Hand-over after my visit to a chain of home-improvement stores, which also supplies local builders.

They want a privacy door lever lockset for bedrooms and bathrooms: a lever on each side, locked by hand from inside, and freed from outside with a coin when a child is shut in. It must not be possible to leave it half locked. They expect 200,000 sets a year and will stock left- and right-hand packs separately. Our works cost should stay under 7 dollars a set.

**Doors.** Interior doors 35 to 44.5 mm thick, with a 54 mm cross bore and a 25.4 mm edge bore. The latch front recess is 57 x 25.4 mm with 6.35 mm corner radii and screws 41.3 mm apart. One set must suit backsets of 51, 60 and 70 mm without further cutting of the door. Customers fit it with a screwdriver, and no fixing may be reachable from outside.

**Use**
- The bolt stands out at least 10 mm and draws back to within 1 mm of the latch front.
- It opens within 60 degrees of lever travel, pressed down or lifted, with no more than 15 N at 80 mm from the pivot.
- The levers come back level and stay there.
- The locked outside lever takes 25 N m without opening or bending.
- Life is 200,000 openings, in bathroom damp and with ordinary cleaners.

**Look and size.** A slender, traditional curved lever in satin brass colour. At least 30 mm of finger room behind the grip, and nothing more than 65 mm off the door. The fitted set weighs no more than 900 g.

**Who makes it.** Our works has presses, forging, machining, die casting, polishing, plating and powder coating, and an assembly hall. Regular suppliers cover extrusions, sintered parts, mouldings, wire and strip springs, heat treatment and standard hardware.

# The design

## What the door leaves us

The bores fix the layout: a latch in the 25.4 mm edge bore, and a trim on each face, clamped together through the 54 mm bore. Two threaded posts on the outside trim take M4 x 20 screws from inside, so nothing can be undone from outside. The screws have 17 mm of thread on a 35 mm door and 7.5 mm on a 44.5 mm door.

Three loads matter: the light daily pull on the bolt, 25 N m on the locked outside lever, and a heavy hand on an unlocked lever at the end of its travel.

## Choices weighed

| Question | Chosen | Alternative | Why it loses |
|---|---|---|---|
| Moving the bolt | 13 mm spindle and multiplying cam | Direct pull | 9 mm of travel in 60 degrees needs a spindle about 20 mm across. That leaves under 3 mm a side in the edge bore for pulling plate, case and clearance |
| Three backsets | Follower with three seats | Telescoping barrel | At 51 mm only 26.7 mm lies between latch front and post hole. A 19 mm overlap leaves under 8 mm for the works |
| Where to lock | Slide grips a screw post | Block the latch | 25 N m at the spindle's edge, 6.4 mm out, is 3.9 kN on small latch teeth. At the post, 18 mm out, it is 1.4 kN |
| Spindle | Half-round strip | Square bar | The locking rod runs on the same axis, so a bar needs a long drilled hole |
| Levers | Plated zinc | Forged brass | Dearer to shape. Brass for all the castings would add about 165 g (three quarters of 780 g, 28% denser) and take the set past 900 g |

## 11.5 mm of bolt from a small spindle

The spindle's flat stands 1.2 mm off the axis. Either edge, depending on the way the lever turns, pushes the follower back. At 52 degrees the stroke is 1.1 + 6.5 sin 41.4° = 5.4 mm. The cam's peg is 5.8 mm from its pivot and its tip 13.6 mm, a ratio of 2.34, so the tip moves 12.65 mm. The bolt projects 11.5 mm: at 12 mm, lash on the thickest door and a latch set 0.2 mm off would leave 1.2 mm of it out when drawn, 0.2 mm too much. Free travel in the linkage lets the strike push the bolt in without moving the levers.

The bolt spring gives 2.3 N thrown and 6.4 N drawn, which is 15 N at the follower.

The follower's teeth sit in notches of the actuating plate. To change the backset, the fitter presses the follower in through the window and slides it to another pair. The price is a case that reaches 81.5 mm into the door.

## Levers that stay level

Each lever has its own torsion spring, whose legs pinch a fixed lug and a tab that turns with the lever. Either direction winds the spring. The arm weighs about 55 g, centred 50 mm out: 0.027 N m. A preload of 45 degrees gives 0.12 N m.

Ears on the stop plate and cage meet the screw bosses at 52 degrees, with the spring legs still about 1 mm clear. A heavy hand therefore loads neither springs nor latch.

## A lock with two positions

A quarter turn of the inside button turns the rod, whose driver pushes a slide 3.3 mm out of the cage. The slide's fork straddles the squared foot of the rear post by about 2.8 mm, of which 2.4 mm is flat. At 25 N m the contact carries 1,390 N / (2.66 x 2.4 mm) = 220 MPa, against a yield of 290 MPa for the ZA-8 zinc post.

The driver's pip must climb a peak in the slide against the detent spring, then falls to either side, so the button does not rest between. A slotted button outside turns the same rod.

## Grip and rose

The back of the arm is 38 mm off the door, for the fingers. The inside button ends at 57.5 mm. The rose is 65 mm across and covers the cross bore by 5.5 mm all round. Through its middle the arm is about 5 mm thick at its faces and 7 mm along its crown. At 3 and 5 mm it would look more slender, but a load at the tip would start to bend it at about 15 N m.

## Materials and processes

At 200,000 sets a year, dies pay for themselves. The 7 dollar limit favours cast shapes and pressed strip, with machining only on fits and threads.

| Pieces | Material | Process and what it asks |
|---|---|---|
| Levers, buttons, bolt | Zamak 3 zinc | Die cast, brass plated; draft, cored thick sections |
| Locking rod | Zamak 3 zinc | Die cast lying in the parting |
| Inserts | ZA-8 zinc | Die cast; journal, seat and groove turned |
| Liners, cage | ZA-8 zinc | Die cast; ribs and thin walls; posts drilled and tapped |
| Roses | C260 brass, 0.61 mm | Drawn, then pierced; rounded corners |
| Spindle | C45 steel, 3.04 mm | Pressed in two blows with an anneal between, hardened |
| Stop plate, slide, actuating plate, follower, cam | 16MnCr5 steel | Stamped, case-hardened against wear |
| Case and cover, cage cover, faceplate, back plate, barrel | DC01 steel | Stamped and plated; ductile for staking and rolling |
| Cam pin | C10C steel | Cold headed |
| Springs | Spring steel | Coiled wire; stamped and bowed leaf |
| Bearing bushes | Acetal | Moulded; even wall |

The M4 screws and the retaining rings for an 18 mm shaft are bought. A standard strike and the wood screws are bought too and packed loose; they aren't designed here.

## Order of assembly

1. Lay pin, cam, leaf spring, actuating plate and follower in the case; stake the cover.
2. Hook on the bolt with its spring. Put the barrel through the back plate, slide both on and roll the barrel's rim into the case.
3. Add the faceplate, which traps the barrel's lip against the back plate, and roll its collars.
4. Stake the roses to the liners and fit the bushes.
5. Stake each button into its insert, press the insert into its lever and pass it through the rose.
6. Inside, add spring, stop plate and ring.
7. Outside, add spring, cage and ring, then spindle, rod, slide, detent spring and cage cover.
8. At the door, set the backset and screw in the latch. Pass posts and spindle through it, add the inside trim and tighten two screws.

For the other hand, the same two levers change places before pressing, and both trims go on half a turn round.

## Check against the brief

| Target | Verdict |
|---|---|
| Door thickness, bores, latch front | Met; the case is 24.9 mm across corners in the 25.4 mm bore |
| Three backsets, no extra cutting | Met at 60 and 70 mm. **Missed at 51 mm**: the edge bore must run 6 mm past the cross bore. The 70 mm seat needs that length, so we ask the buyer whether 51 mm doors may have a shorter latch of their own |
| Screwdriver fitting, no outside fixing | Met; one screw is led in behind the inside lever, which is then held down for the driver |
| Bolt out at least 10 mm | Met, 11.5 mm |
| Drawn to within 1 mm | Met by calculation: 0.2 mm left on the thickest door, with 3.6 degrees of lash, and an estimated 0.7 mm if the latch is also set 0.2 mm off |
| Within 60 degrees, both ways | Met, 52 |
| 15 N at 80 mm | 2 x 0.26 + 0.07 N m gives 7.4 N without friction; to be tested |
| Levers level | Met by calculation; preload is over four times the arm's moment |
| 25 N m locked | Met by calculation, for the lock and for the arm with the load at its tip. The arm's thin part is 40% thicker than one that bends at 15 N m, for 15 x 1.4² = 29 N m. The cored part sees about 18 N m on a section modulus of 130 mm³, which is 140 MPa against a yield near 210 MPa |
| Coin release, never half locked | Met with the lever at rest, by the slot and the peaked slide. While a lever is being forced, only the detent spring draws the slide back. At 25 N m it can't: friction of about 0.1 x 1,390 N = 139 N holds the slide, against a few newtons from 0.4 mm wire. The slide should draw back once the lever is let go; to be tested |
| 30 mm finger room, 65 mm projection | Met, 38 and 57.5 mm |
| 900 g | Met by calculation: 780 g, which leaves 120 g for the strike and wood screws |
| 200,000 openings, damp, cleaners | To be tested; the brass finish still needs a clear lacquer specified |
| Slender curved lever, satin brass colour | The arm is a slim wave, brass plated; the satin grain isn't specified yet and has to be settled with the buyer on a sample |
| 7 dollars | Not costed; zinc castings, stamped latch parts and thin drawn roses serve it, but a costing is due before dies are ordered |

Other weak spots:
- Forcing the inside lever while locked starts to yield the spindle at an estimated 24 N m. The free inside lever, below, must take this load off it.
- Forcing an unlocked lever against its stop marks the softer zinc boss first, and starts to yield the stop plate at an estimated 19 N m. The brief gives no load for this stop; we ask the buyer for one, and ear and boss must grow if it is higher.
- On the thickest door, play in the button's socket stretches its quarter turn to about 102 degrees.
- **Missed**: a free way out. The inside lever locks too, so the button must be turned back before leaving. In smoke or panic that can trap someone: the slide must hold only the outside lever and leave the spindle free to turn, so the outside insert can't stay keyed to the spindle while locked. This coupling has to be worked out, must not rest half engaged and may add a part.

The model that follows has neither the free inside lever nor a 51 mm latch. The free inside lever must be in it before release; the latch waits for the buyer's answer.

design.py (build123d, millimetres) builds the pieces and their assembly, and ends with product, the parts list, where each made piece names the folder of its shop programs. Its other words: bodies: what moves as one, the first standing still; joins: how the copies of a body hold; joints: a tree, each at 0 in the pose drawn; holds_by: the pair that keeps a setting, or hand, or load; flexible: thin and springy; stops: copies that meet at the end of a range; followers: pushed along until they touch; springs: their two ends; order: each copy with the way it comes from, and how far; show: about six seconds of the product at work; stands: false if it is held, hung or bolted down; mounted: what a wall, door or bench holds; window: a spring in windows of both bodies; yearly: how many are made in a year; spec: the ratings, loads, sizes and flows of such a product. Part 1 of 2:

FILE: design.py
"""Tubular privacy lever lockset: two wave levers on one half-round spindle, a turn-button lock and a spring latch."""
from math import asin, cos, degrees, radians, sin, sqrt, tan

from build123d import *


# Door preparation (ANSI A156.115): 54 cross bore, 25.4 edge bore, door 35 to 44.5 thick, drawn at 35
DOOR, CROSS_BORE = 35, 54
BACKSET = 51  # as set; here the edge bore runs on 6 past the cross bore
BACKSETS = (BACKSET, 60, 70)  # 2, 2-3/8 and 2-3/4 in: the follower has a seat for each
TURN = 52  # degrees of lever each way

# Roses; heights are from the door's face
ROSE_R, ROSE_RIM, ROSE_SLOPE, ROSE_H = 32.5, 5, 22, 23
KNEE_R, KNEE_BLEND, NECK_R, MOUTH_R, ROSE_T = 16, 8, 13.9, 12.5, 0.61
STAKE_ANGLE, STAKE_W, STAKE_H = 27, 3, 0.8
LINER_R, WALL, MARK_R, MARK_D = 31.8, 1.9, 26, 4.5
BRIDGE_Y, BRIDGE_W, PILOT_R, PILOT_H = 3.4, 2.2, CROSS_BORE / 2 - 0.8, 2.5  # ribs from screw boss to rim; pilot in the cross bore
LUG_W, LUG_IN = 9.5, 19.7
NIB_L, NIB_H = 2.2, 2.2  # keeps the spring's legs on the lug
BOSS_R, BOSS_TOP = 11.6, 20.5  # lever bearing
BUSH_L, BUSH_T = 8, 1
POST_X, SCREW_SEAT, SCREW_WELL, WELL_TILT = 20.65, 6, 8.4, 30
SCREW_D, SCREW_L, HEAD_D, HEAD_H = 4, 20, 7, 2.6  # JIS B 1111 pan head; 17 of thread holds on the thinnest door, 7.5 on the thickest
POST_D, POST_L, FOOT_R, THREAD_L, TAP_DRILL, DRILL_L = 6.5, 38, 5.5, 19, 3.3, 23
SLEEVE_L, SLEEVE_OPEN, SLEEVE_FLOOR = 10, 6, 4  # the inside liner's sleeves take 3.5 of the posts on the thickest door
TAIL_PASS_X, TAIL_PASS_H = 2.6, 2.5  # notch in the latch-side sleeve, past the post's centre and deep
KEEP_W, KEEP_IN, KEEP_L, BRACE = 7.2, 17.1, 12.5, 26  # squared foot of the rear post that the lock straddles

# Levers and buttons
FACE, ARM_DEPTH, HUB_R, HUB_SWELL, HUB_END_R = 51, 13, 13, 0.5, 11.5
REACH, SCROLL_R, SIDE_CROWN = 97.5, 4.2, 0.3
ARM_TOP = [(4, 11.5, 0.3), (10.5, 7.5, 0.6), (15, 1, 1.3), (22, -2.5, 1.8), (33.5, -0.5, 1.8), (56, 6.5, 1.8),
           (73, 12, 1.6), (85, 11.5, 1.4), (95.5, 7.5, 1), (99.5, 4.5, 0.5), (101.5, 1, 0.3)]  # x, y, crown
ARM_UNDER = [(94, 4), (86, 6.3), (77, 7.2), (60, 2.7), (42, -5.5), (24.5, -11), (14, -11.8), (7, -12.2), (0, -12.5)]
CORE_W, CORE_ROOF = 6, [(13, -2), (23, -5.5), (33, -4.5), (43, -2)]  # cored from below
HEAD_R, HEAD_SIDES, HEAD_L = 11.3, 10, 16
BUTTON_R, BUTTON_SINK, RIB_H, RIB_W = 9.5, 3.5, 6.5, 2.4
INSERT_R, INSERT_END, BORE_R, KEY_R = 9, -7.2, 6.6, 4.7
SEAT_D, SEAT_L, TIGHT = 18.5, 10, 0.04  # the lever is pressed on a straight knurl under the head
SPLINE_W, SPLINE_R, SPLINES = 3.8, 7.8, (0, 55, 120, 180, 240, 305)  # uneven, so that stop plate and cage fit one way
FLOOR, FLOOR_T, STEM_R, SOCKET_L = 30, 2, 4, 17
RING_AT, RING_T, RING_W, GROOVE_R = -4, 1.2, 1.8, 8.5  # DIN 471 groove for an 18 shaft

# Lever return
WIRE, COIL_R, COILS, COIL_PITCH, LEG_BEND, LEG_TIP, COIL_AT = 1.4, 13.5, 3, 1.55, 3.2, 21.8, 0.65
DISC_R, TAB_IN, TAB_TOP, STOP_T, STOP_BEND, STOP_L = 13, 16.5, 6.8, 2.28, 3.5, 19
STOP_W = 2 * (POST_X * cos(radians(TURN)) - FOOT_R + 0.04)  # the stop meets a screw boss at TURN, with the spring's leg still 1 clear of the other

# Spindle and lock; depths are from the outside face of the door, inward
SPINDLE_R, SPINDLE_T, SPINDLE_IN, EDGE, EAR, LASH = 6.5, 3.04, 19, 1.2, 1.5, 0.1
ROD_R, ROD_FLAT, DRIVER, PIP_AT, PIP_R = 2.5, 3, 3.4, 5.8, 0.7
COLLAR_R, COLLAR_L = SPINDLE_R - SPINDLE_T - 0.2, 5  # the rod's journal in the spindle's hollow
CREST, RISE, RAMP, THROW, OVER = (2.7, -0.7), 25, 15, 3.3, 1.1  # the driver's pip climbs a peak in the slide and falls to either side
SLIDE_AT, SLIDE_T, SLIDE_W, SLIDE_R, CAGE_R, CAGE_H, GUIDE_X = 8.3, 2.66, 20, 16.7, 16.6, 11.2, 9.8
STUDS, STUD_D = (12.4, 24.4), 3  # near the ends of the slide's walls, so that the cover ties them under a forced lever
DETENT_D, DETENT_WIRE, DETENT_L = 4.5, 0.4, 7.5

# Latch; lengths are from the front of the faceplate
PLATE_H, PLATE_W, PLATE_R, HOLE_PITCH, SHEET = 57, 25.4, 6.35, 41.3, 1.21  # ANSI A156.115 latch front
BACK_T, EYE_D, EYE_HEAD_D, EYE_HEAD_H, SINK_D = 0.91, 6.2, 8.8, 0.9, 8
BOLT_R, BOLT_W, BOLT_OUT = 9, 12, 11.5
BARREL_R, BARREL_T, BARREL_L, LIP, SEAM = 10.5, 0.76, 26, 0.65, 0.1
RIM_R, RIM_L, RIM_GAP = 8.9, 1.25, (167, 255)  # rolled rim that grips the case, left straight where the bolt's tail passes
CHEEK_R, CHEEK_L, LEAD, HOOK_L, NOTCH_L = 9.55, 11.7, 0.7, 3.5, 16.3
HOOK_Y, TAIL_Y, SPINE_Y = -5.25, -5.9, -4  # the top of the bolt's tail clears cam, actuating plate and post
SPRING_D, SPRING_WIRE, SPRING_Z, SPRING_FLOOR = 7.6, 0.53, 0.8, -5.5
GAP, CASE_Y, RAIL_Y, CASE_BEND, CASE_FRONT, CASE_END = 3.7, 9.2, 9.9, 0.8, 13.9, 81.5
FLANGE, TABS, TAB_W, RUNNER = (33, 79), (38, 74.5), 4, (58, 64)
LINK_T, NECK_Y, WINDOW_Y, POST_HOLE_R = 1.52, 5.7, 6.8, 3.6
FOLLOWER_L, TOOTH, TOOTH_Y, PIPS, PIPS_D, PIPS_H = 9, (1.5, 5), 8.1, (6.5, 2.5), 2, 0.45
LEAF_T, LEAF_W, LEAF_Y = 0.15, 4.6, 9
PIVOT, PEG_L, CAM_L, CAM_T, PEG_H, KNOB_R, EYE_R, PIN_D, PIN_END_D = (20.7, 6), 5.8, 13.6, 1.9, 1.1, 1.7, 3.3, 3, 2.2

STROKE = EDGE - LASH + SPINDLE_R * sin(radians(TURN) - asin(EDGE / SPINDLE_R))  # 5.4 at the actuating plate
SWING = degrees(asin(STROKE / 2 / PEG_L))
BOLT_STROKE = 2 * CAM_L * sin(radians(SWING))  # 12.65 at the bolt, less 0.6 to 1.35 of play; the bolt has room for 12.7
NOSE_X, HOOK_X = PIVOT[0] - (STROKE + PIN_D) / 2, PIVOT[0] - BOLT_STROKE / 2 + KNOB_R
CASE_OUT = RAIL_Y + CASE_BEND + SHEET
LINK_Z, TRACK_H, TRACK = GAP / 2 - LINK_T - 0.1, LINK_T + 0.2, (RUNNER[0] - 0.2, RUNNER[1] + STROKE + 0.4)  # the actuating plate runs next to the cover
LEAF_R = (LEAF_Y ** 2 / (GAP - LINK_T - LEAF_T) + GAP - LINK_T - LEAF_T) / 2
LEAF_ANGLE = degrees(asin(LEAF_Y / LEAF_R))
HUB_END, PARTING = BOSS_TOP + BUSH_T, FACE - ARM_DEPTH / 2
LEG_X = (LUG_W + WIRE) / 2
LEG_ANGLE = degrees(asin((LEG_X - LEG_BEND) / (COIL_R + LEG_BEND)))
LEG_ROOT = (COIL_R + LEG_BEND) * cos(radians(LEG_ANGLE))
COIL_H = COIL_PITCH * (COILS + LEG_ANGLE / 180)
UP = (Align.CENTER, Align.CENTER, Align.MIN)
LEFT = (Align.MIN, Align.CENTER)


def polar(r, angle):
    return r * cos(radians(angle)), r * sin(radians(angle))


def cone(r, under=0):
    """Height of the rose's cone at radius r, or of a parallel face under it."""
    return ROSE_RIM + (ROSE_R - r) * tan(radians(ROSE_SLOPE)) - under / cos(radians(ROSE_SLOPE))


def sector(r0, r1, a0, a1):
    with BuildSketch() as sketch:
        with BuildLine():
            CenterArc((0, 0), r0, a0, a1 - a0)
            CenterArc((0, 0), r1, a0, a1 - a0)
            Line(polar(r0, a0), polar(r1, a0))
            Line(polar(r0, a1), polar(r1, a1))
        make_face()
    return sketch.sketch


def splined(play):
    """Bore that goes over the insert's end; its six teeth lie in the grooves there."""
    with BuildSketch() as sketch:
        Circle(INSERT_R + play + 0.04)
        with Locations(*[Location(polar(SPLINE_R + play + 0.15, a), a) for a in SPLINES]):
            Rectangle(INSERT_R, SPLINE_W - 2 * play, align=LEFT, mode=Mode.SUBTRACT)
    return sketch.sketch


def half_round(play=0, edge=-EDGE):
    with BuildSketch() as sketch:
        Circle(SPINDLE_R + play)
        Circle(SPINDLE_R - SPINDLE_T - play, mode=Mode.SUBTRACT)
        with Locations((edge + play, 0)):
            Rectangle(2 * SPINDLE_R, 3 * SPINDLE_R, align=LEFT, mode=Mode.SUBTRACT)
    return sketch.sketch


def rod_end(play=0):
    with BuildSketch() as sketch:
        Circle(ROD_R + play)
        Rectangle(ROD_FLAT + 2 * play, 4 * ROD_R, mode=Mode.INTERSECT)
    return sketch.sketch


# ---- Trim: Z runs out of the door's face, Y up

def arm_outline(crowned):
    """The wave and its scroll, on the flat faces (0) or along the crown (1)."""
    def pushed(points, crowns):
        ways = [Vector(points[min(i + 1, len(points) - 1)]) - Vector(points[max(i - 1, 0)]) for i in range(len(points))]
        return [Vector(p) + Vector(-w.Y, w.X).normalized() * c * crowned for p, w, c in zip(points, ways, crowns)]

    r = SCROLL_R + SIDE_CROWN * crowned
    top = pushed([p[:2] for p in ARM_TOP], [p[2] for p in ARM_TOP])[:-1] + [Vector(polar(r, 20)) + (REACH, 0)]
    under = pushed(ARM_UNDER, [SIDE_CROWN] * len(ARM_UNDER))
    under[0] = Vector(REACH - r, ARM_UNDER[0][1] - SIDE_CROWN * crowned)
    with BuildSketch() as sketch:
        with BuildLine():
            Spline(*top)
            ThreePointArc(top[-1], (REACH, -r), (REACH - r, 0))
            Line((REACH - r, 0), under[0])
            Spline(*under)
            Line(under[-1], top[0])
        make_face()
    return sketch.sketch


def arm_cores():
    (x0, y0), (x1, y1), below = CORE_ROOF[0], CORE_ROOF[-1], -3 * HUB_R
    with BuildPart() as core:
        with BuildSketch(Plane.XZ.offset(-y1 - 1)), Locations(((x0 + x1) / 2, PARTING)):
            SlotOverall(x1 - x0 - 3, CORE_W - 1)
        extrude(amount=y1 - below, taper=-2)
        with BuildSketch():
            with BuildLine():
                Spline(*CORE_ROOF)
                Polyline((x1, y1), (x1, below), (x0, below), (x0, y0))
            make_face()
        extrude(amount=FACE, mode=Mode.INTERSECT)
        with BuildSketch(Plane.XZ.offset(-1.5)), Locations((REACH, PARTING)):  # the scroll
            SlotOverall(CORE_W, 2.5, rotation=90)
        extrude(amount=1.5 - below, taper=-2)
    return core.part


def make_inside_lever(cast=False):
    with BuildPart() as lever:
        for z, crowned in ((FACE - ARM_DEPTH, 0), (PARTING, 1), (FACE, 0)):
            with BuildSketch(Plane.XY.offset(z)):
                add(arm_outline(crowned))
        loft()
        with BuildSketch(Plane.XZ):  # hub
            with BuildLine():
                Polyline((HUB_R, FACE), (0, FACE), (0, HUB_END), (HUB_END_R, HUB_END))
                TangentArc((HUB_R + HUB_SWELL, PARTING), (HUB_END_R, HUB_END), tangent=(-0.01, -1))
                TangentArc((HUB_R + HUB_SWELL, PARTING), (HUB_R, FACE), tangent=(-0.01, 1))
            make_face()
        revolve(axis=Axis.Z)
        for play, depth in ((0.08, HEAD_L), (0.15, BUTTON_SINK + 0.5)):  # socket for the insert's head, eased round its thin rim
            with BuildSketch(Plane.XY.offset(FACE)):
                RegularPolygon(HEAD_R + play, HEAD_SIDES)
            extrude(amount=-depth, taper=1.5, mode=Mode.SUBTRACT)
        with Locations((0, 0, HUB_END)):  # bore, drilled from a drafted core
            if cast:
                Cone(SEAT_D / 2 - 0.7, SEAT_D / 2 - 0.25, FACE - HEAD_L - HUB_END, align=UP, mode=Mode.SUBTRACT)
            else:
                Cylinder(SEAT_D / 2, FACE - HEAD_L - HUB_END, align=UP, mode=Mode.SUBTRACT)
        add(arm_cores(), mode=Mode.SUBTRACT)
    return lever.part


def make_outside_lever(cast=False):
    """Sets are sold by hand: for the other one the two levers change places before pressing, and both trims go on half a turn round."""
    return mirror(make_inside_lever(cast), Plane.YZ)


def make_lever_insert(cast=False):
    """Its knurl grips the lever, and its ten-sided head takes the pull and a heavy hand; two keys in its bore drive the spindle."""
    neck, seat = FACE - HEAD_L, (SEAT_D + TIGHT) / 2
    with BuildPart() as insert:
        with BuildSketch(Plane.XY.offset(FACE)):
            RegularPolygon(HEAD_R, HEAD_SIDES)
        extrude(amount=-HEAD_L, taper=1.5)
        with BuildSketch(Plane.XZ):  # journal and seat, turned from a drafted shank
            turned = [(INSERT_R - 0.3, INSERT_END), (INSERT_R, INSERT_END + 0.3), (INSERT_R, neck - SEAT_L - 1), (seat, neck - SEAT_L), (seat, neck)]
            Polygon((0, neck), (0, INSERT_END), *([(INSERT_R + 0.25, INSERT_END), (INSERT_R + 0.75, neck)] if cast else turned), align=None)
        revolve(axis=Axis.Z)
        with BuildSketch(Plane.XY.offset(INSERT_END)):
            with Locations(*[Location(polar(SPLINE_R, a), a) for a in SPLINES]):
                Rectangle(3, SPLINE_W + 0.1, align=LEFT)
        extrude(amount=-INSERT_END + 0.3, taper=0.8, mode=Mode.SUBTRACT)
        with BuildSketch(Plane.XZ):  # button recess, front core and stem hole
            Polygon((0, FLOOR), (STEM_R + 0.1, FLOOR), (STEM_R + 0.15, FLOOR + FLOOR_T), (BORE_R, FLOOR + FLOOR_T), (BORE_R + 0.5, FACE - BUTTON_SINK),
                    (BUTTON_R + 0.2, FACE - BUTTON_SINK), (BUTTON_R + 0.35, FACE), (0, FACE), align=None)
            if not cast:
                with Locations((GROOVE_R, RING_AT - RING_T - 0.2)):
                    Rectangle(1, RING_T + 0.1, align=Align.MIN)
        revolve(axis=Axis.Z, mode=Mode.SUBTRACT)
        for z, play in ((INSERT_END, 0.3), (FLOOR, -0.03)):  # keyed bore; at the spindle's tip the keys have 0.07 of play, on the thickest door 0.15
            with BuildSketch(Plane.XY.offset(z)):
                Circle(BORE_R + play)
                with Locations((play - EDGE, 0)), GridLocations(0, 2 * (KEY_R + 1.6 + play), 1, 2):
                    Rectangle(BORE_R + EDGE, 3, align=LEFT, mode=Mode.SUBTRACT)
        loft(mode=Mode.SUBTRACT)
    return insert.part


def button_stem(staked):
    """Disc and stem; two lugs are staked out of the stem's thick sides behind the insert's floor, and its socket slides on the rod."""
    seat, end = FACE - BUTTON_SINK, FLOOR - 1.2
    with BuildPart() as stem:
        with BuildSketch(Plane.XZ):
            Polygon((0, FACE), (BUTTON_R, FACE), (BUTTON_R - 0.1, seat), (STEM_R + 0.3, seat), (STEM_R - 0.1, end), (0, end), align=None)
        revolve(axis=Axis.Z)
        if staked:
            with BuildSketch(Plane.XY.offset(end)):
                Circle(KEY_R - 0.15)
                Rectangle(2 * KEY_R, 3, mode=Mode.INTERSECT)
            extrude(amount=1.1)
            with Locations((0, 0, end)), GridLocations(2 * STEM_R - 2, 0, 2, 1):
                Box(0.8, 3, 0.8, align=UP, mode=Mode.SUBTRACT)
        with BuildSketch(Plane.XY.offset(end)):
            add(rod_end(0.25))
        extrude(amount=FLOOR + SOCKET_L - end, taper=0.5, mode=Mode.SUBTRACT)
    return stem.part


def make_turn_button(staked=True):
    with BuildPart() as button:
        with BuildSketch(Plane.XZ):  # dome that arches the rib
            with BuildLine():
                Polyline((0.5, FACE + RIB_H), (0, FACE + RIB_H), (0, FACE), (BUTTON_R, FACE))
                Spline((BUTTON_R, FACE), (0.5, FACE + RIB_H), tangents=[(-0.05, 1), (-1, 0)], tangent_scalars=[1.2, 1.2])
            make_face()
        revolve(axis=Axis.Z)
        with BuildSketch(Plane.XZ) as scoops:  # a finger scoop each side
            Polygon((RIB_W / 2 - 0.2, FACE + RIB_H + 1), (RIB_W / 2 + 0.3, FACE + 1.5), (BUTTON_R + 1, FACE + 0.5), (BUTTON_R + 1, FACE + RIB_H + 1), align=None)
            fillet(scoops.vertices().sort_by(Axis.X)[1], 4.5)
            mirror(about=Plane.YZ)
        extrude(amount=BUTTON_R + 1, both=True, mode=Mode.SUBTRACT)
        fillet(button.edges().filter_by_position(Axis.Z, FACE + 0.3, FACE + RIB_H).filter_by(GeomType.BSPLINE), 0.5)
        add(button_stem(staked))
    return button.part


def make_release_button(staked=True):
    with BuildPart() as button:
        add(button_stem(staked))
        with Locations((0, 0, FACE)):
            Cone(BUTTON_R, BUTTON_R - 1.5, 1, align=UP)
        with BuildSketch(Plane.XY.offset(FACE + 1)):  # coin slot
            SlotOverall(13, 2.2, rotation=90)
        extrude(amount=-2.2, taper=4, mode=Mode.SUBTRACT)
    return button.part


def rose_form(under, base=0):
    """All that lies inside the rose's skin, or inside a face so far under it."""
    with BuildPart() as form:
        with BuildSketch(Plane.XZ) as profile:
            Polygon((-5, base - 5), (ROSE_R, base - 5), (ROSE_R, ROSE_RIM), (KNEE_R, cone(KNEE_R)), (NECK_R, ROSE_H), (-5, ROSE_H), align=None)
            rim, knee, lip = profile.vertices().sort_by(Axis.Y)[2], *profile.vertices().filter_by_position(Axis.X, NECK_R, KNEE_R).sort_by(Axis.Y)
            fillet([rim, lip], 2.4 * ROSE_T)
            fillet(profile.vertices().sort_by_distance(knee)[0], KNEE_BLEND)
            if under:
                offset(amount=-under)
            with Locations((0, base)):
                Rectangle(2 * ROSE_R, 4 * ROSE_H, align=Align.MIN, mode=Mode.INTERSECT)
        revolve(axis=Axis.Z)
    return form.part


def make_outside_rose(staked=True):
    with BuildPart() as rose:
        add(rose_form(0))
        add(rose_form(ROSE_T, -1), mode=Mode.SUBTRACT)
        Cylinder(MOUTH_R, 3 * ROSE_H, mode=Mode.SUBTRACT)
        if staked:
            with PolarLocations(LINER_R - 0.2, 2, -STAKE_ANGLE):
                Box(1, STAKE_W, STAKE_H, align=UP)
    return rose.part


def make_inside_rose(staked=True):
    with BuildPart() as rose:
        add(make_outside_rose(staked))
        with Locations(*[Location((s * POST_X, 0, cone(POST_X, ROSE_T / 2)), (0, s * WELL_TILT, 0)) for s in (-1, 1)]):
            Cylinder(SCREW_WELL / 2, 5, mode=Mode.SUBTRACT)
    return rose.part

def liner(boss_end, pilot):
    """Dished casting under the rose: bearing boss, spring lug, and two ribbed screw bosses that also stop the lever."""
    deck, seat = cone(KNEE_R, ROSE_T), INSERT_R + BUSH_T
    with BuildPart() as casting:
        with BuildSketch(Plane.XZ) as profile:
            Polygon((LINER_R, 0), (LINER_R, cone(LINER_R, ROSE_T)), (KNEE_R, deck), (BOSS_R + 0.6, deck), (BOSS_R + 0.3, BOSS_TOP),
                    (seat + 0.3, BOSS_TOP), (seat, deck - 1), (INSERT_R + 0.4, deck - 3), (INSERT_R + 0.1, boss_end), (BOSS_R, boss_end), (BOSS_R + 0.3, deck - WALL),
                    (KNEE_R - 0.4, deck - WALL), (LINER_R - WALL - 0.2, cone(LINER_R - WALL - 0.2, ROSE_T + WALL)), (LINER_R - WALL, 0), align=None)
            fillet(profile.vertices().sort_by_distance((LINER_R, ROSE_RIM))[0], 1.4)
            fillet([profile.vertices().sort_by_distance(p)[0] for p in ((BOSS_R, deck - WALL), (BOSS_R + 1, deck), (LINER_R - WALL, 3))], 0.8)
        revolve(axis=Axis.Z)
        with BuildPart():
            with BuildSketch(Plane.XY.offset(0.2)), Locations((0, LUG_IN + 0.1)):
                Rectangle(LUG_W - 0.3, LINER_R - LUG_IN, align=(Align.CENTER, Align.MIN))
            extrude(amount=deck, taper=-1.2)
            with GridLocations(2 * POST_X, 0, 2, 1):
                Cone(FOOT_R, FOOT_R + 0.35, deck, align=UP)
            with BuildSketch(), GridLocations(POST_X + LINER_R, 2 * BRIDGE_Y, 2, 2):  # the ribs bear on the door, close to the screws
                Rectangle(LINER_R - POST_X, BRIDGE_W)
            extrude(amount=deck, taper=-2)
            with Locations(*[(*polar(MARK_R, a), cone(MARK_R + 3, ROSE_T + WALL)) for a in (30, 150, 210, 330)]):  # ejector pads
                Cone(MARK_D / 2, MARK_D / 2 + 0.2, 4, align=UP)
            with BuildSketch(Plane.XZ):
                Polygon((0, 0), (LINER_R - 1, 0), (LINER_R - 1, cone(LINER_R - 1, ROSE_T + 1)), (KNEE_R, deck - 1), (0, deck - 1), align=None)
            revolve(axis=Axis.Z, mode=Mode.INTERSECT)
        add(pilot)
        with BuildSketch(Plane.XY.offset(0.2)), Locations((0, LUG_IN + 0.1)):
            Rectangle(LUG_W - 0.3, NIB_L, align=(Align.CENTER, Align.MIN))
        extrude(amount=-NIB_H, taper=1.2)
        with BuildSketch(Plane.XY.offset(deck)), Locations((0, LUG_IN + 5.2)):  # the lug is cored from under the rose
            RectangleRounded(LUG_W - 3, 7, 1.2)
        extrude(amount=-(deck - 2.2), taper=2, mode=Mode.SUBTRACT)
        with PolarLocations(LINER_R, 2, -STAKE_ANGLE):
            Box(1.6, STAKE_W + 0.4, STAKE_H, align=UP, mode=Mode.SUBTRACT)
        with Locations((0, 0, SCREW_SEAT)), GridLocations(2 * POST_X, 0, 2, 1):
            Cone(HEAD_D / 2 + 0.25, SCREW_WELL / 2 - 0.2, deck - SCREW_SEAT, align=UP, mode=Mode.SUBTRACT)
    return casting.part


def make_inside_liner():
    with BuildPart() as pilot:  # a ring centres it in the cross bore, and two sleeves set it on the posts
        with Locations((0, 0, -SLEEVE_L)), GridLocations(2 * POST_X, 0, 2, 1):
            Cone(FOOT_R - 0.2, FOOT_R, SLEEVE_L, align=UP)
        with BuildSketch(Plane.XZ):  # their ends are open outward, to clear the barrel
            Polygon((POST_X + 2.2, -SLEEVE_L), (LINER_R, -SLEEVE_L), (LINER_R, -SLEEVE_OPEN), (POST_X + 2.3, -SLEEVE_OPEN), align=None)
        revolve(axis=Axis.Z, mode=Mode.SUBTRACT)
        with BuildSketch(Plane.XY.offset(-SLEEVE_L)), Locations((TAIL_PASS_X - POST_X, 0)):  # the bolt's tail passes here with the latch turned over, on a door that opens outward
            Rectangle(2 * FOOT_R, 2 * FOOT_R, align=(Align.MAX, Align.MIN))
        extrude(amount=TAIL_PASS_H, taper=2, mode=Mode.SUBTRACT)
        with BuildSketch(Plane.XZ):
            top = cone(PILOT_R, ROSE_T + 0.5)
            Polygon((PILOT_R - 1.6, -PILOT_H), (PILOT_R - 0.2, -PILOT_H), (PILOT_R + 0.1, top), (PILOT_R - 1.9, top), align=None)
        revolve(axis=Axis.Z)
    with BuildPart() as inside:
        add(liner(RING_AT + STOP_T, pilot.part))
        with GridLocations(2 * POST_X, 0, 2, 1):
            Cone(SCREW_D / 2 + 0.25, SCREW_D / 2 + 0.4, SCREW_SEAT, align=UP, mode=Mode.SUBTRACT)
            with Locations((0, 0, -SLEEVE_L)):
                Cone(POST_D / 2 + 0.4, POST_D / 2 + 0.1, SLEEVE_L + SLEEVE_FLOOR, align=UP, mode=Mode.SUBTRACT)
    return inside.part


def make_outside_liner(cast=False):
    with BuildPart() as pilot:  # keep: the rear post's squared foot, braced by a wall that pilots in the cross bore
        with BuildSketch(Plane.XY.offset(-KEEP_L)):
            Rectangle(PILOT_R - 1, KEEP_W, align=(Align.MAX, Align.CENTER))
            Circle(KEEP_IN, mode=Mode.SUBTRACT)
        extrude(amount=KEEP_L, taper=-0.7)
        for z, grow in ((-KEEP_L, 0), (cone(PILOT_R, ROSE_T + 0.5), 0.3)):
            with BuildSketch(Plane.XY.offset(z)):
                add(sector(PILOT_R - 2.3 - grow, PILOT_R - 0.2 + grow, 180 - BRACE - 3 * grow, 180 + BRACE + 3 * grow))
        loft()
        with Locations((0, 0, -POST_L)), GridLocations(2 * POST_X, 0, 2, 1):
            Cone(POST_D / 2, POST_D / 2 + 0.3, POST_L, align=UP)
        chamfer(pilot.edges().group_by(Axis.Z)[0], 0.4)
    with BuildPart() as outside:
        add(liner(0, pilot.part))
        with Locations((0, MARK_R - 1, 0)):  # ejector mark
            Cylinder(MARK_D / 2, 1, mode=Mode.SUBTRACT)
        with Locations((0, 0, -POST_L)), GridLocations(2 * POST_X, 0, 2, 1):
            with Locations((0, 0, DRILL_L - 2)):
                Cone(TAP_DRILL / 2 + 0.05, SCREW_D / 2 + 0.2, POST_L + SCREW_SEAT - DRILL_L + 2, align=UP, mode=Mode.SUBTRACT)
            if cast:
                Cone(TAP_DRILL / 2 - 0.1, TAP_DRILL / 2 - 0.4, DRILL_L - 2, align=UP, mode=Mode.SUBTRACT)
            else:
                Cylinder(TAP_DRILL / 2, DRILL_L, align=UP, mode=Mode.SUBTRACT)
                Cylinder(SCREW_D / 2, THREAD_L, align=UP, mode=Mode.SUBTRACT)
    return outside.part


def make_bearing_bush():
    with BuildPart() as bush:
        with BuildSketch(Plane.XZ):
            Polygon((INSERT_R + 0.1, -BUSH_L), (INSERT_R + BUSH_T, -BUSH_L), (INSERT_R + BUSH_T + 0.25, 0), (MOUTH_R - 0.2, 0), (MOUTH_R - 0.2, BUSH_T),
                    (INSERT_R + 0.2, BUSH_T), align=None)
        revolve(axis=Axis.Z)
    return bush.part


def make_lever_spring():
    """Its crossed legs pinch the liner's lug, so that either way of the lever winds it tighter."""
    with BuildPart() as spring:
        with BuildLine() as wire:
            coil = Helix(COIL_PITCH, COIL_H, COIL_R, mode=Mode.PRIVATE).rotate(Axis.Z, 90 - LEG_ANGLE)
            add(coil)
            for side, z, end in ((1, 0, 0), (-1, COIL_H, 1)):
                leg = Line((side * LEG_X, LEG_ROOT, z), (side * LEG_X, LEG_TIP, z))
                TangentArc(leg @ 0, coil @ end, tangent=(0, -1, 0))
        with BuildSketch(Plane((LEG_X, LEG_TIP, 0), z_dir=(0, -1, 0))):
            Circle(WIRE / 2)
        sweep(path=wire.wire())
    return spring.part


def stop_disc():
    with BuildSketch() as disc:
        Circle(DISC_R)
        Rectangle(LUG_W, TAB_IN - STOP_BEND, align=(Align.CENTER, Align.MIN))
        Rectangle(STOP_W, STOP_L, align=(Align.CENTER, Align.MAX))
        fillet(disc.vertices().filter_by(lambda v: v.Y < -1), 1.2)
        add(splined(0.06), mode=Mode.SUBTRACT)
    return disc.sketch


def make_stop_plate():
    """The bent tab carries a spring leg; the flat ear meets the sleeves in the plate's own plane, and so doesn't pry at the snap ring."""
    with BuildPart() as plate:
        extrude(stop_disc(), STOP_T)
        with BuildSketch(Plane.YZ), Locations((TAB_IN - STOP_BEND, STOP_T + STOP_BEND)):
            add(sector(STOP_BEND, STOP_BEND + STOP_T, -90, 0))
            with Locations((STOP_BEND, 0)):
                Rectangle(STOP_T, TAB_TOP - RING_AT - STOP_T - STOP_BEND, align=Align.MIN)
        extrude(amount=LUG_W / 2, both=True)
    return plate.part


def make_snap_ring():
    with BuildPart() as ring:
        extrude(sector(GROOVE_R, GROOVE_R + RING_W, 8, 352), RING_T)
    return ring.part


def make_through_screw():
    with BuildPart() as screw:
        with BuildSketch(Plane.XZ):
            with BuildLine():
                Polyline((0, HEAD_H), (0, -SCREW_L), (SCREW_D / 2 - 0.5, -SCREW_L), (SCREW_D / 2, 0.5 - SCREW_L), (SCREW_D / 2, 0), (HEAD_D / 2, 0), (HEAD_D / 2, HEAD_H / 2))
                TangentArc((0, HEAD_H), (HEAD_D / 2, HEAD_H / 2), tangent=(1, 0))
            make_face()
        revolve(axis=Axis.Z)
        for turn in (0, 90):  # cross recess
            with BuildSketch(Plane.XZ.rotated((0, 0, turn))):
                Polygon((-2.2, HEAD_H), (-0.6, 0.4), (0.6, 0.4), (2.2, HEAD_H), align=None)
            extrude(amount=0.45, both=True, mode=Mode.SUBTRACT)
    return screw.part


# ---- Spindle and lock: Z runs into the door from its outside face, Y up

def make_spindle():
    with BuildPart() as spindle:
        with BuildSketch(Plane.XY.offset(-SPINDLE_IN)):
            add(half_round())
        extrude(amount=DOOR + 2 * SPINDLE_IN)
        with BuildSketch(Plane.XY.offset(0.1 - INSERT_END)):  # ear, trapped between insert and cage cover
            add(half_round(edge=EAR - EDGE))
            split(bisect_by=Plane.XZ)
        extrude(amount=CAGE_H + INSERT_END - 0.2)
        with BuildSketch(Plane.XZ), Locations((-EDGE, DOOR + SPINDLE_IN)):  # lead-in past the follower and the keys
            Polygon((0, 0), (-1, 0), (0, -1.5), align=None)
        extrude(amount=SPINDLE_R, both=True, mode=Mode.SUBTRACT)
    return spindle.part


def make_locking_rod():
    with BuildPart() as rod:
        with BuildSketch(Plane.XY.offset(0.5 - FLOOR - SOCKET_L)):
            add(rod_end())
        extrude(amount=DOOR + 2 * (FLOOR + SOCKET_L) - 1.5)
        chamfer([e for face in rod.faces().filter_by(Plane.XY) for e in face.edges()], 0.6)
        with Locations((0, 0, 3 - FLOOR)):
            Cylinder(ROD_R, DOOR + 2 * FLOOR - 6, align=UP)
        with Locations((0, 0, 0.1 - INSERT_END - COLLAR_L)):
            Cylinder(COLLAR_R, COLLAR_L, align=UP)
        with BuildSketch(Plane.XY.offset(0.1 - INSERT_END)):  # driver and its pip
            flank, top = Vector(DRIVER - PIP_R, PIP_AT) + polar(PIP_R, -10), Vector(DRIVER - PIP_R, PIP_AT) + polar(PIP_R, 115)
            with BuildLine():
                Polyline(top, (LASH - EDGE, PIP_AT - 1), (LASH - EDGE, 0), (ROD_R - 0.1, 0), flank)
                RadiusArc(flank, top, -PIP_R)
            make_face()
        extrude(amount=CAGE_H + INSERT_END - 0.2)
    return rod.part


def make_cage(staked=True):
    """Splined on the outside insert; one tab carries a spring leg, the other meets the screw bosses, and it guides the locking slide."""
    with BuildPart() as cage:
        with BuildSketch():
            Circle(CAGE_R)
        extrude(amount=CAGE_H, taper=0.8)
        for width, inner, turn in ((LUG_W, TAB_IN - 0.3, 0), (STOP_W - 0.6, TAB_IN - 1, 180)):
            with BuildSketch(Plane.XY.rotated((0, 0, turn))), Locations((0, DISC_R)):
                Rectangle(width, TAB_IN + STOP_T - DISC_R, align=(Align.CENTER, Align.MIN))
            extrude(amount=3.5, taper=2)
            with BuildSketch(Plane.XY.rotated((0, 0, turn))), Locations((0, inner)):
                Rectangle(width, TAB_IN + STOP_T - inner, align=(Align.CENTER, Align.MIN))
            extrude(amount=-TAB_TOP, taper=1.1)
        for z, width in ((SLIDE_AT - 0.1, SLIDE_W + 0.25), (SLIDE_AT - 1.2, DETENT_D + 2)):  # slide channel, spring groove
            with Locations((0, 0, z)):
                Box(3 * CAGE_R, width, CAGE_H, align=UP, mode=Mode.SUBTRACT)
        with Locations((0, 0, SLIDE_AT - 0.1)), GridLocations(2 * GUIDE_X + CAGE_R, 0, 2, 1):  # the walls end before they run thin
            Box(CAGE_R, 2 * CAGE_R, CAGE_H, align=UP, mode=Mode.SUBTRACT)
        with Locations((0, 0, -RING_AT)):  # room for the snap ring
            Cone(INSERT_R + RING_W + 0.2, INSERT_R + RING_W + 0.5, CAGE_H, align=UP, mode=Mode.SUBTRACT)
        for z, play in ((0, 0.1), (-RING_AT, 0.18)):
            with BuildSketch(Plane.XY.offset(z)):
                add(splined(play))
        loft(mode=Mode.SUBTRACT)
        with Locations((0, 0, CAGE_H)), GridLocations(*STUDS, 2, 2):
            Cylinder(STUD_D / 2, SHEET + (0.7 if staked else 1.8), align=UP)
            if staked:
                with Locations((0, 0, SHEET)):
                    Cylinder(0.8 * STUD_D, 0.7, align=UP)
    return cage.part


def make_locking_slide():
    """Its head is wide enough to face the keep through the lever's whole swing, so the button turns only with the levers level."""
    back, seat, spring = -SPINDLE_R - THROW - OVER - 0.2, -SPINDLE_R - DETENT_L, DETENT_D / 2 + 0.2
    side, step = SPINDLE_R + 0.5, -DRIVER - 0.05  # the step stops the driver when locked
    foot = (DRIVER, CREST[1] + (DRIVER - CREST[0]) / tan(radians(RISE)))
    with BuildPart() as slide:
        with BuildSketch() as outline:
            Rectangle(2 * SLIDE_R, SLIDE_W)
            with Locations((GUIDE_X + 0.3, 0)):
                Rectangle(SLIDE_R, 2 * SLIDE_R, align=LEFT)
            Circle(SLIDE_R, mode=Mode.INTERSECT)
            with Locations((KEEP_IN - THROW - OVER - 0.7, 0)):  # fork
                Rectangle(SLIDE_R, KEEP_W + 0.9, align=LEFT, mode=Mode.SUBTRACT)
            Polygon(CREST, foot, (DRIVER, side), (back, side), (back, spring), (seat, spring), (seat, -spring), (back, -spring), (back, -side), (0.6, -side),
                    (0.6, step), (CREST[0] + (CREST[1] - step) * tan(radians(RAMP)), step), align=None, mode=Mode.SUBTRACT)
            fillet(outline.vertices().filter_by(lambda v: abs(v.Y) > side - 0.1 and v.X < GUIDE_X), 0.8)
            fillet(outline.vertices().filter_by(lambda v: v.X > GUIDE_X and abs(v.Y) > 1), 0.4)
            fillet(outline.vertices().sort_by_distance(foot)[0], 6.5)
        extrude(amount=SLIDE_T)
    return slide.part


def make_cage_cover():
    with BuildPart() as cover:
        with BuildSketch():
            Circle(SLIDE_R)
            with GridLocations(*STUDS, 2, 2):
                Circle(STUD_D / 2 + 0.1, mode=Mode.SUBTRACT)
            Circle(ROD_R + 0.15, mode=Mode.SUBTRACT)
            add(half_round(0.2), mode=Mode.SUBTRACT)
            with Locations((0.2 - EDGE, 0)):
                Rectangle(SPINDLE_T, 2 * (SPINDLE_R - SPINDLE_T), align=(Align.MAX, Align.CENTER), mode=Mode.SUBTRACT)
            with Locations((-SPINDLE_R - DETENT_L - 0.2, 0)):  # the detent spring nests here
                Rectangle(DETENT_L + 1, DETENT_D - 0.6, align=LEFT, mode=Mode.SUBTRACT)
        extrude(amount=SHEET)
    return cover.part


def coil_spring(outer, wire, length):
    with BuildPart() as spring:
        Cylinder(outer / 2, length, align=UP)
        Cylinder(outer / 2 - wire, length, align=UP, mode=Mode.SUBTRACT)
    return spring.part


def make_detent_spring():
    return coil_spring(DETENT_D, DETENT_WIRE, DETENT_L)


# ---- Latch: X runs into the door from its edge, Y up; the two plates and the barrel are built along Z

def make_bolt_spring():
    return coil_spring(SPRING_D, SPRING_WIRE, CASE_FRONT - SPRING_FLOOR)


def bolt_section(play=0):
    with BuildSketch() as section:
        Circle(BOLT_R + play)
        Rectangle(3 * BOLT_R, BOLT_W + 2 * play, mode=Mode.INTERSECT)
    return section.sketch


def make_bolt():
    shoulder, slot = Plane.YZ.offset(SHEET), GAP / 2 + SHEET + 0.2
    with BuildPart() as bolt:
        root, heel = 12 + SHEET - BOLT_OUT, 11 - BOLT_OUT
        with BuildSketch(Plane.YZ.offset(root)):
            add(bolt_section())
        extrude(amount=-BOLT_OUT - root, taper=0.8)
        with BuildSketch(Plane.XZ):  # bevel
            with BuildLine():
                ThreePointArc((-BOLT_OUT, 4.5), (4 - BOLT_OUT, -2.5), (heel, -BOLT_W / 2))
                Polyline((heel, -BOLT_W / 2), (-BOLT_OUT - 1, -BOLT_W / 2), (-BOLT_OUT - 1, 4.5), (-BOLT_OUT, 4.5))
            make_face()
        extrude(amount=BOLT_R, both=True, mode=Mode.SUBTRACT)
        fillet(bolt.edges().filter_by(lambda e: e.center().X < 0), 0.5)
        with Locations(shoulder):  # the nose ends at the shoulder
            Box(3 * BOLT_R, 3 * BOLT_R, BOLT_R, align=UP, mode=Mode.SUBTRACT)
        with BuildSketch(shoulder):  # two cheeks run in the barrel, astride the case
            Circle(CHEEK_R)
            Rectangle(3 * CHEEK_R, 2 * slot, mode=Mode.SUBTRACT)
        extrude(amount=CHEEK_L - SHEET, taper=0.9)
        with BuildSketch(Plane.XZ), Locations((CHEEK_L, 0)):  # lead-in onto the case
            Polygon((0, slot + LEAD), (-3 * LEAD, slot), (-3 * LEAD, -slot), (0, -slot - LEAD), align=None)
        extrude(amount=CHEEK_R, both=True, mode=Mode.SUBTRACT)
        with BuildPart():  # tail: a web each side of the cam and a spine outside the case; it too runs in the barrel
            with BuildSketch(shoulder):
                Polygon((-2 * CHEEK_R, GAP / 2), (TAIL_Y, GAP / 2), (TAIL_Y, 0), (HOOK_Y, 0), (HOOK_Y, 0.2 - GAP / 2), (TAIL_Y, 0.2 - GAP / 2), (TAIL_Y, -slot - 0.1),
                        (SPINE_Y, -slot - 0.1), (SPINE_Y, -2 * CHEEK_R), (-2 * CHEEK_R, -2 * CHEEK_R), align=None)
            extrude(amount=HOOK_X + HOOK_L - SHEET, taper=0.5)
            with Locations(shoulder):
                Cone(CHEEK_R - 0.05, CHEEK_R - 0.27, HOOK_X + HOOK_L - SHEET, align=UP, mode=Mode.INTERSECT)
        with Locations((HOOK_X, 0, LINK_Z)):  # the cam's tip swings in this slot, and has room when the bolt is pushed home
            Box(NOTCH_L, 2 * CHEEK_R, GAP / 2 + LINK_Z + 0.1, align=Align.MAX, mode=Mode.SUBTRACT)
        with Locations(Plane.YZ.offset(SPRING_FLOOR).location * Pos(0, SPRING_Z)):
            Cone(SPRING_D / 2 + 0.1, SPRING_D / 2 + 0.5, CHEEK_L - SPRING_FLOOR, align=UP, mode=Mode.SUBTRACT)
    return bolt.part


def make_barrel():
    """Its lip lies in the back plate's countersink; its rim is rolled into the notches of the case."""
    bore, (start, end) = BARREL_R - BARREL_T, RIM_GAP
    lip = [(bore, SHEET + LIP), (bore + LIP, SHEET), (BARREL_R + LIP, SHEET), (BARREL_R, SHEET + LIP)]
    with BuildPart() as barrel:
        with BuildSketch(Plane.XZ.rotated((0, 0, end))) as wall:
            Polygon(*lip, (BARREL_R, BARREL_L), (RIM_R, BARREL_L), (RIM_R, BARREL_L - RIM_L), (bore, BARREL_L - RIM_L), align=None)
            fillet(wall.vertices().sort_by_distance((BARREL_R, BARREL_L))[0], RIM_L)
        revolve(axis=Axis.Z, revolution_arc=360 + start - end)
        with BuildSketch(Plane.XZ.rotated((0, 0, start))):
            Polygon(*lip, (BARREL_R, BARREL_L + 1), (bore, BARREL_L + 1), align=None)
        revolve(axis=Axis.Z, revolution_arc=end - start)
        with Locations((-BARREL_R, 0)):  # butt seam underneath
            Box(5, SEAM, 3 * BARREL_L, mode=Mode.SUBTRACT)
    return barrel.part


def make_faceplate(collar=None):
    """Two drawn collars pass through the back plate and are rolled over it, which also sinks the screw seats."""
    with BuildPart() as plate:
        with BuildSketch():
            RectangleRounded(PLATE_H, PLATE_W, PLATE_R)
            add(bolt_section(0.15), mode=Mode.SUBTRACT)
        extrude(amount=SHEET)
        with GridLocations(HOLE_PITCH, 0, 2, 1):
            Cylinder((EYE_D + SHEET) / 2, SHEET + (collar or BACK_T), align=UP)
            if not collar:
                with Locations((0, 0, SHEET + BACK_T)):
                    Cone(EYE_HEAD_D / 2, EYE_HEAD_D / 2 - 0.5, EYE_HEAD_H, align=UP)
                Cone(SINK_D / 2, EYE_D / 2, (SINK_D - EYE_D) / 2, align=UP, mode=Mode.SUBTRACT)
            Cylinder(EYE_D / 2, 10, mode=Mode.SUBTRACT)
    return plate.part


def make_back_plate():
    with BuildPart() as plate:
        with BuildSketch():
            RectangleRounded(PLATE_H - 1.5, PLATE_W - 0.4, PLATE_R)
            Circle(BARREL_R + 0.05, mode=Mode.SUBTRACT)
            with GridLocations(HOLE_PITCH, 0, 2, 1):
                Circle((EYE_D + SHEET) / 2 + 0.1, mode=Mode.SUBTRACT)
        extrude(amount=BACK_T)
        Cone(BARREL_R + 0.05 + LIP, BARREL_R + 0.05, LIP, align=UP, mode=Mode.SUBTRACT)
    return plate.part

def case_side(relieved=True):
    """Windows for the spindle and holes for the posts at each backset, the cam's pivot and the notches for the barrel."""
    short, middle, _ = BACKSETS
    with BuildSketch() as side:
        with Locations((CASE_FRONT, 0)):
            RectangleRounded(FLANGE[0] + 3 - CASE_FRONT, 2 * CASE_Y, 2.5, align=LEFT)
        with Locations((FLANGE[0], 0)):
            Rectangle(CASE_END - FLANGE[0], 2 * RAIL_Y, align=LEFT)
        fillet(side.vertices().group_by(Axis.X)[-1], 1.2)
        with Locations((BARREL_L - RIM_L / 2, 0)), GridLocations(0, 2 * CASE_Y, 1, 2):
            Rectangle(RIM_L + 0.05, 2 * (CASE_Y - sqrt(RIM_R ** 2 - (GAP / 2 + SHEET) ** 2)), mode=Mode.SUBTRACT)
        with BuildSketch(mode=Mode.SUBTRACT) as windows:  # the other posts pass through these, or behind the case
            with Locations(*[(x, 0) for x in BACKSETS]):
                Circle(WINDOW_Y)
            Rectangle(short + POST_X + POST_HOLE_R, 2 * CASE_Y, align=LEFT, mode=Mode.INTERSECT)
            fillet(windows.vertices().filter_by(lambda v: abs(v.Y) > 1), 0.8)
        with Locations((short - POST_X, 0), (middle - POST_X, 0)):
            Circle(POST_HOLE_R, mode=Mode.SUBTRACT)
        with Locations((middle + POST_X + POST_HOLE_R, 0)):
            SlotOverall(4 * POST_HOLE_R, 2 * POST_HOLE_R, mode=Mode.SUBTRACT)
        with Locations(PIVOT):
            Circle(PIN_END_D / 2 + 0.05, mode=Mode.SUBTRACT)
        if relieved:  # room for the bolt's tail
            with Locations((0, -NECK_Y)):
                Rectangle(FLANGE[0], CASE_OUT, align=(Align.MIN, Align.MAX), mode=Mode.SUBTRACT)
    return side.sketch


def make_case(staked=True):
    with BuildPart() as case:
        extrude(case_side(), SHEET)
        with BuildPart():  # flanges guide the actuating plate; their tabs are staked over the cover
            with BuildSketch(Plane.YZ.offset(FLANGE[0])), Locations((RAIL_Y, SHEET + CASE_BEND)):
                add(sector(CASE_BEND, CASE_BEND + SHEET, -90, 0))
                with Locations((CASE_BEND, 0)):
                    Rectangle(SHEET, GAP - CASE_BEND, align=Align.MIN)
            extrude(amount=FLANGE[1] - FLANGE[0])
            with Locations((TRACK[0], RAIL_Y, SHEET + GAP - TRACK_H)):  # track for the plate's runner
                Box(TRACK[1] - TRACK[0], GAP, GAP, align=Align.MIN, mode=Mode.SUBTRACT)
            with Locations(*[(x, CASE_OUT - SHEET / 2, SHEET + GAP) for x in TABS]):
                Box(TAB_W, SHEET, SHEET + (0.6 if staked else 0.8), align=UP)
                if staked:
                    with Locations((0, 0, SHEET)):
                        Box(TAB_W + 1.4, SHEET, 0.6, align=UP)
            mirror(about=Plane.XZ)
    return case.part


def make_case_cover():
    with BuildPart() as cover:
        with BuildSketch():
            add(case_side(relieved=False))
            with Locations((sum(FLANGE) / 2, 0)), GridLocations(0, CASE_OUT + RAIL_Y, 1, 2):
                Rectangle(FLANGE[1] - FLANGE[0], CASE_OUT - RAIL_Y)
            with Locations(*[(x, 0) for x in TABS]), GridLocations(0, 2 * CASE_OUT, 1, 2):
                Rectangle(TAB_W + 0.2, 2 * SHEET + 0.2, mode=Mode.SUBTRACT)
        extrude(amount=SHEET)
    return cover.part


def make_actuating_plate():
    """A fork round post and spindle, notched for the follower at each backset. Its nose pulls the cam's peg, which runs free when the strike pushes the bolt."""
    end, wide, post = BACKSETS[-1] + 7.5, CASE_OUT - SHEET - 0.15, BACKSET - POST_X - STROKE - 0.1
    nose, peg = PIVOT[1] - PIN_D / 2 - 0.2, PIN_D / 2 + 1.05
    with BuildPart() as plate:
        with BuildSketch() as outline:
            Polygon((CASE_FRONT + 0.3, 0), (CASE_FRONT + 0.3, nose), (post - 3.5, nose), (post - 2, NECK_Y - 0.2), (FLANGE[0], NECK_Y - 0.2), (FLANGE[0] + 3, wide),
                    (RUNNER[0], wide), (RUNNER[0], CASE_OUT), (RUNNER[1], CASE_OUT), (RUNNER[1], wide), (end, wide), (end, WINDOW_Y), (FLANGE[0] + 6, WINDOW_Y),
                    (FLANGE[0] + 4, POST_HOLE_R), (post - 1.5, POST_HOLE_R), (post - 3, peg), (NOSE_X, peg), (NOSE_X, 0), align=None)
            with Locations(*[(x - EDGE + LASH + TOOTH[0] - 0.2, 0) for x in BACKSETS]):
                Rectangle(TOOTH[1] - TOOTH[0] + 0.22, 2 * TOOTH_Y + 0.2, align=LEFT, mode=Mode.SUBTRACT)
            fillet(outline.vertices().filter_by(lambda v: v.Y > 0), 0.3)
            mirror(about=Plane.XZ)
        extrude(amount=LINK_T)
    return plate.part


def make_follower():
    """Its two teeth sit in a pair of the plate's notches. To change the backset it is pressed in through the cover's window, slid, and let spring into another pair."""
    with BuildPart() as follower:
        with BuildSketch() as outline:
            Rectangle(FOLLOWER_L, 2 * WINDOW_Y - 0.2, align=LEFT)
            with Locations((TOOTH[0], 0)):
                Rectangle(TOOTH[1] - TOOTH[0], 2 * TOOTH_Y, align=LEFT)
            fillet(outline.vertices(), 0.25)
            SlotCenterToCenter(2 * EDGE, 2 * ROD_R + 0.8, mode=Mode.SUBTRACT)  # clears the locking rod
        extrude(amount=LINK_T)
        with Locations((PIPS[0], 0)), GridLocations(0, 2 * PIPS[1], 1, 2):  # half-sheared pips carry the spring
            Cylinder(PIPS_D / 2, LINK_T + PIPS_H, align=UP)
            Cylinder(PIPS_D / 2, PIPS_H, align=UP, mode=Mode.SUBTRACT)
    return follower.part


def make_follower_spring():
    """A bowed leaf: its feet slide on the case, and its crown keeps the follower up in the notches."""
    with BuildPart() as leaf:
        with BuildSketch(Plane.YZ), Locations((0, -LEAF_R - LEAF_T)):
            add(sector(LEAF_R, LEAF_R + LEAF_T, 90 - LEAF_ANGLE, 90 + LEAF_ANGLE))
        extrude(amount=LEAF_W / 2, both=True)
        with GridLocations(0, 2 * PIPS[1], 1, 2):
            Cylinder(PIPS_D / 2 + 0.1, GAP, mode=Mode.SUBTRACT)
    return leaf.part


def make_multiplying_cam():
    """Hangs from its pivot along +X; the half-sheared peg swings the knob 2.3 times as far. The neck is eased for the bolt's hook."""
    with BuildPart() as cam:
        with BuildSketch() as outline:
            Circle(EYE_R)
            Polygon((0, EYE_R), (0, -EYE_R), (PEG_L + 0.7, 0.4 - EYE_R), (CAM_L - 1.1, -1.05), (CAM_L - 1.1, 0.95), (PEG_L + 0.7, EYE_R - 0.4), align=None)
            with Locations((CAM_L, 0)):
                Circle(KNOB_R)
            fillet(outline.vertices().filter_by_position(Axis.X, CAM_L - KNOB_R, CAM_L), 0.6)
            Circle(PIN_D / 2 + 0.05, mode=Mode.SUBTRACT)
        extrude(amount=CAM_T)
        with Locations((PEG_L, 0)):
            Cylinder(PIN_D / 2, CAM_T + PEG_H, align=UP)
            Cylinder(PIN_D / 2, PEG_H, align=UP, mode=Mode.SUBTRACT)
    return cam.part


def make_cam_pin():
    with BuildPart() as pin:
        Cylinder(PIN_END_D / 2, GAP + 2 * SHEET - 0.2)
        chamfer(pin.edges().filter_by(GeomType.CIRCLE), 0.2)
        Cylinder(PIN_D / 2, GAP - 0.2)
    return pin.part


INSIDE = Location((0, -DOOR / 2, ROSE_R), (90, 0, 0))
LOCK = Location((0, DOOR / 2, ROSE_R), (90, 0, 0))
OUTSIDE = LOCK * Rot(0, 180, 0)
LATCH = Location((-BACKSET, 0, ROSE_R), (90, 0, 0))
FRONT = LATCH * Plane.YZ.location

if __name__ == "__main__":
    insert, bush, spring, ring, screw = make_lever_insert(), make_bearing_bush(), make_lever_spring(), make_snap_ring(), make_through_screw()
    assembly = Compound(children=[
        OUTSIDE * make_outside_liner(),  # Outside liner-1
        OUTSIDE * make_outside_rose(),  # Outside rose-1
        OUTSIDE * Pos(0, 0, BOSS_TOP) * bush,  # Bearing bush-1
        OUTSIDE * make_outside_lever(),  # Outside lever-1
        OUTSIDE * Rot(0, 0, 180) * insert,  # Lever insert-1
        OUTSIDE * make_release_button(),  # Release button-1
        OUTSIDE * Pos(0, 0, COIL_AT) * spring,  # Lever spring-1
        LOCK * Pos(0, 0, 0.1 - RING_AT) * ring,  # Snap ring-1
        LOCK * Pos(0, 0, 0.1) * make_cage(),  # Cage-1
        LOCK * make_spindle(),  # Spindle-1
        LOCK * make_locking_rod(),  # Locking rod-1
        LOCK * Pos(0, 0, SLIDE_AT + 0.1) * make_locking_slide(),  # Locking slide-1
        LOCK * Pos(-SPINDLE_R, 0, SLIDE_AT + SLIDE_T / 2 + 0.1) * Rot(0, -90, 0) * make_detent_spring(),  # Detent spring-1
        LOCK * Pos(0, 0, CAGE_H + 0.1) * make_cage_cover(),  # Cage cover-1
        INSIDE * make_inside_liner(),  # Inside liner-1
        INSIDE * make_inside_rose(),  # Inside rose-1
        INSIDE * Pos(0, 0, BOSS_TOP) * bush,  # Bearing bush-2
        INSIDE * make_inside_lever(),  # Inside lever-1
        INSIDE * insert,  # Lever insert-2
        INSIDE * make_turn_button(),  # Turn button-1
        INSIDE * Pos(0, 0, COIL_AT) * spring,  # Lever spring-2
        INSIDE * Pos(0, 0, RING_AT - 0.1) * make_stop_plate(),  # Stop plate-1
        INSIDE * Pos(0, 0, RING_AT - RING_T - 0.1) * ring,  # Snap ring-2
        *[INSIDE * Pos(x, 0, SCREW_SEAT) * screw for x in (-POST_X, POST_X)],  # Through screw
        FRONT * make_faceplate(),  # Faceplate-1
        FRONT * Pos(0, 0, SHEET) * make_back_plate(),  # Back plate-1
        FRONT * make_barrel(),  # Barrel-1
        LATCH * make_bolt(),  # Bolt-1
        FRONT * Pos(0, SPRING_Z, SPRING_FLOOR) * make_bolt_spring(),  # Bolt spring-1
        LATCH * Pos(0, 0, -GAP / 2 - SHEET) * make_case(),  # Case-1
        LATCH * Pos(0, 0, GAP / 2) * make_case_cover(),  # Case cover-1
        LATCH * Pos(*PIVOT, 0.08 - GAP / 2) * Rot(0, 0, -90 - SWING) * make_multiplying_cam(),  # Multiplying cam-1
        LATCH * Pos(*PIVOT) * make_cam_pin(),  # Cam pin-1
        LATCH * Pos(0, 0, LINK_Z) * make_actuating_plate(),  # Actuating plate-1
        LATCH * Pos(BACKSET - EDGE + LASH, 0, GAP / 2) * Rot(180, 0, 0) * make_follower(),  # Follower-1
        LATCH * Pos(BACKSET - EDGE + LASH + PIPS[0], 0, GAP / 2 - LINK_T) * make_follower_spring(),  # Follower spring-1
    ])


def at(frame, x=0, y=0, z=0):
    return [round(v, 2) for v in (frame * Pos(x, y, z)).position]


def made(name, material, finish, **more):
    return {name: {"folder": name.lower().replace(" ", "_"), "material": material, "finish": finish, **more}}


product = {
    "name": "Privacy door lever lockset",
    "yearly": 200000,
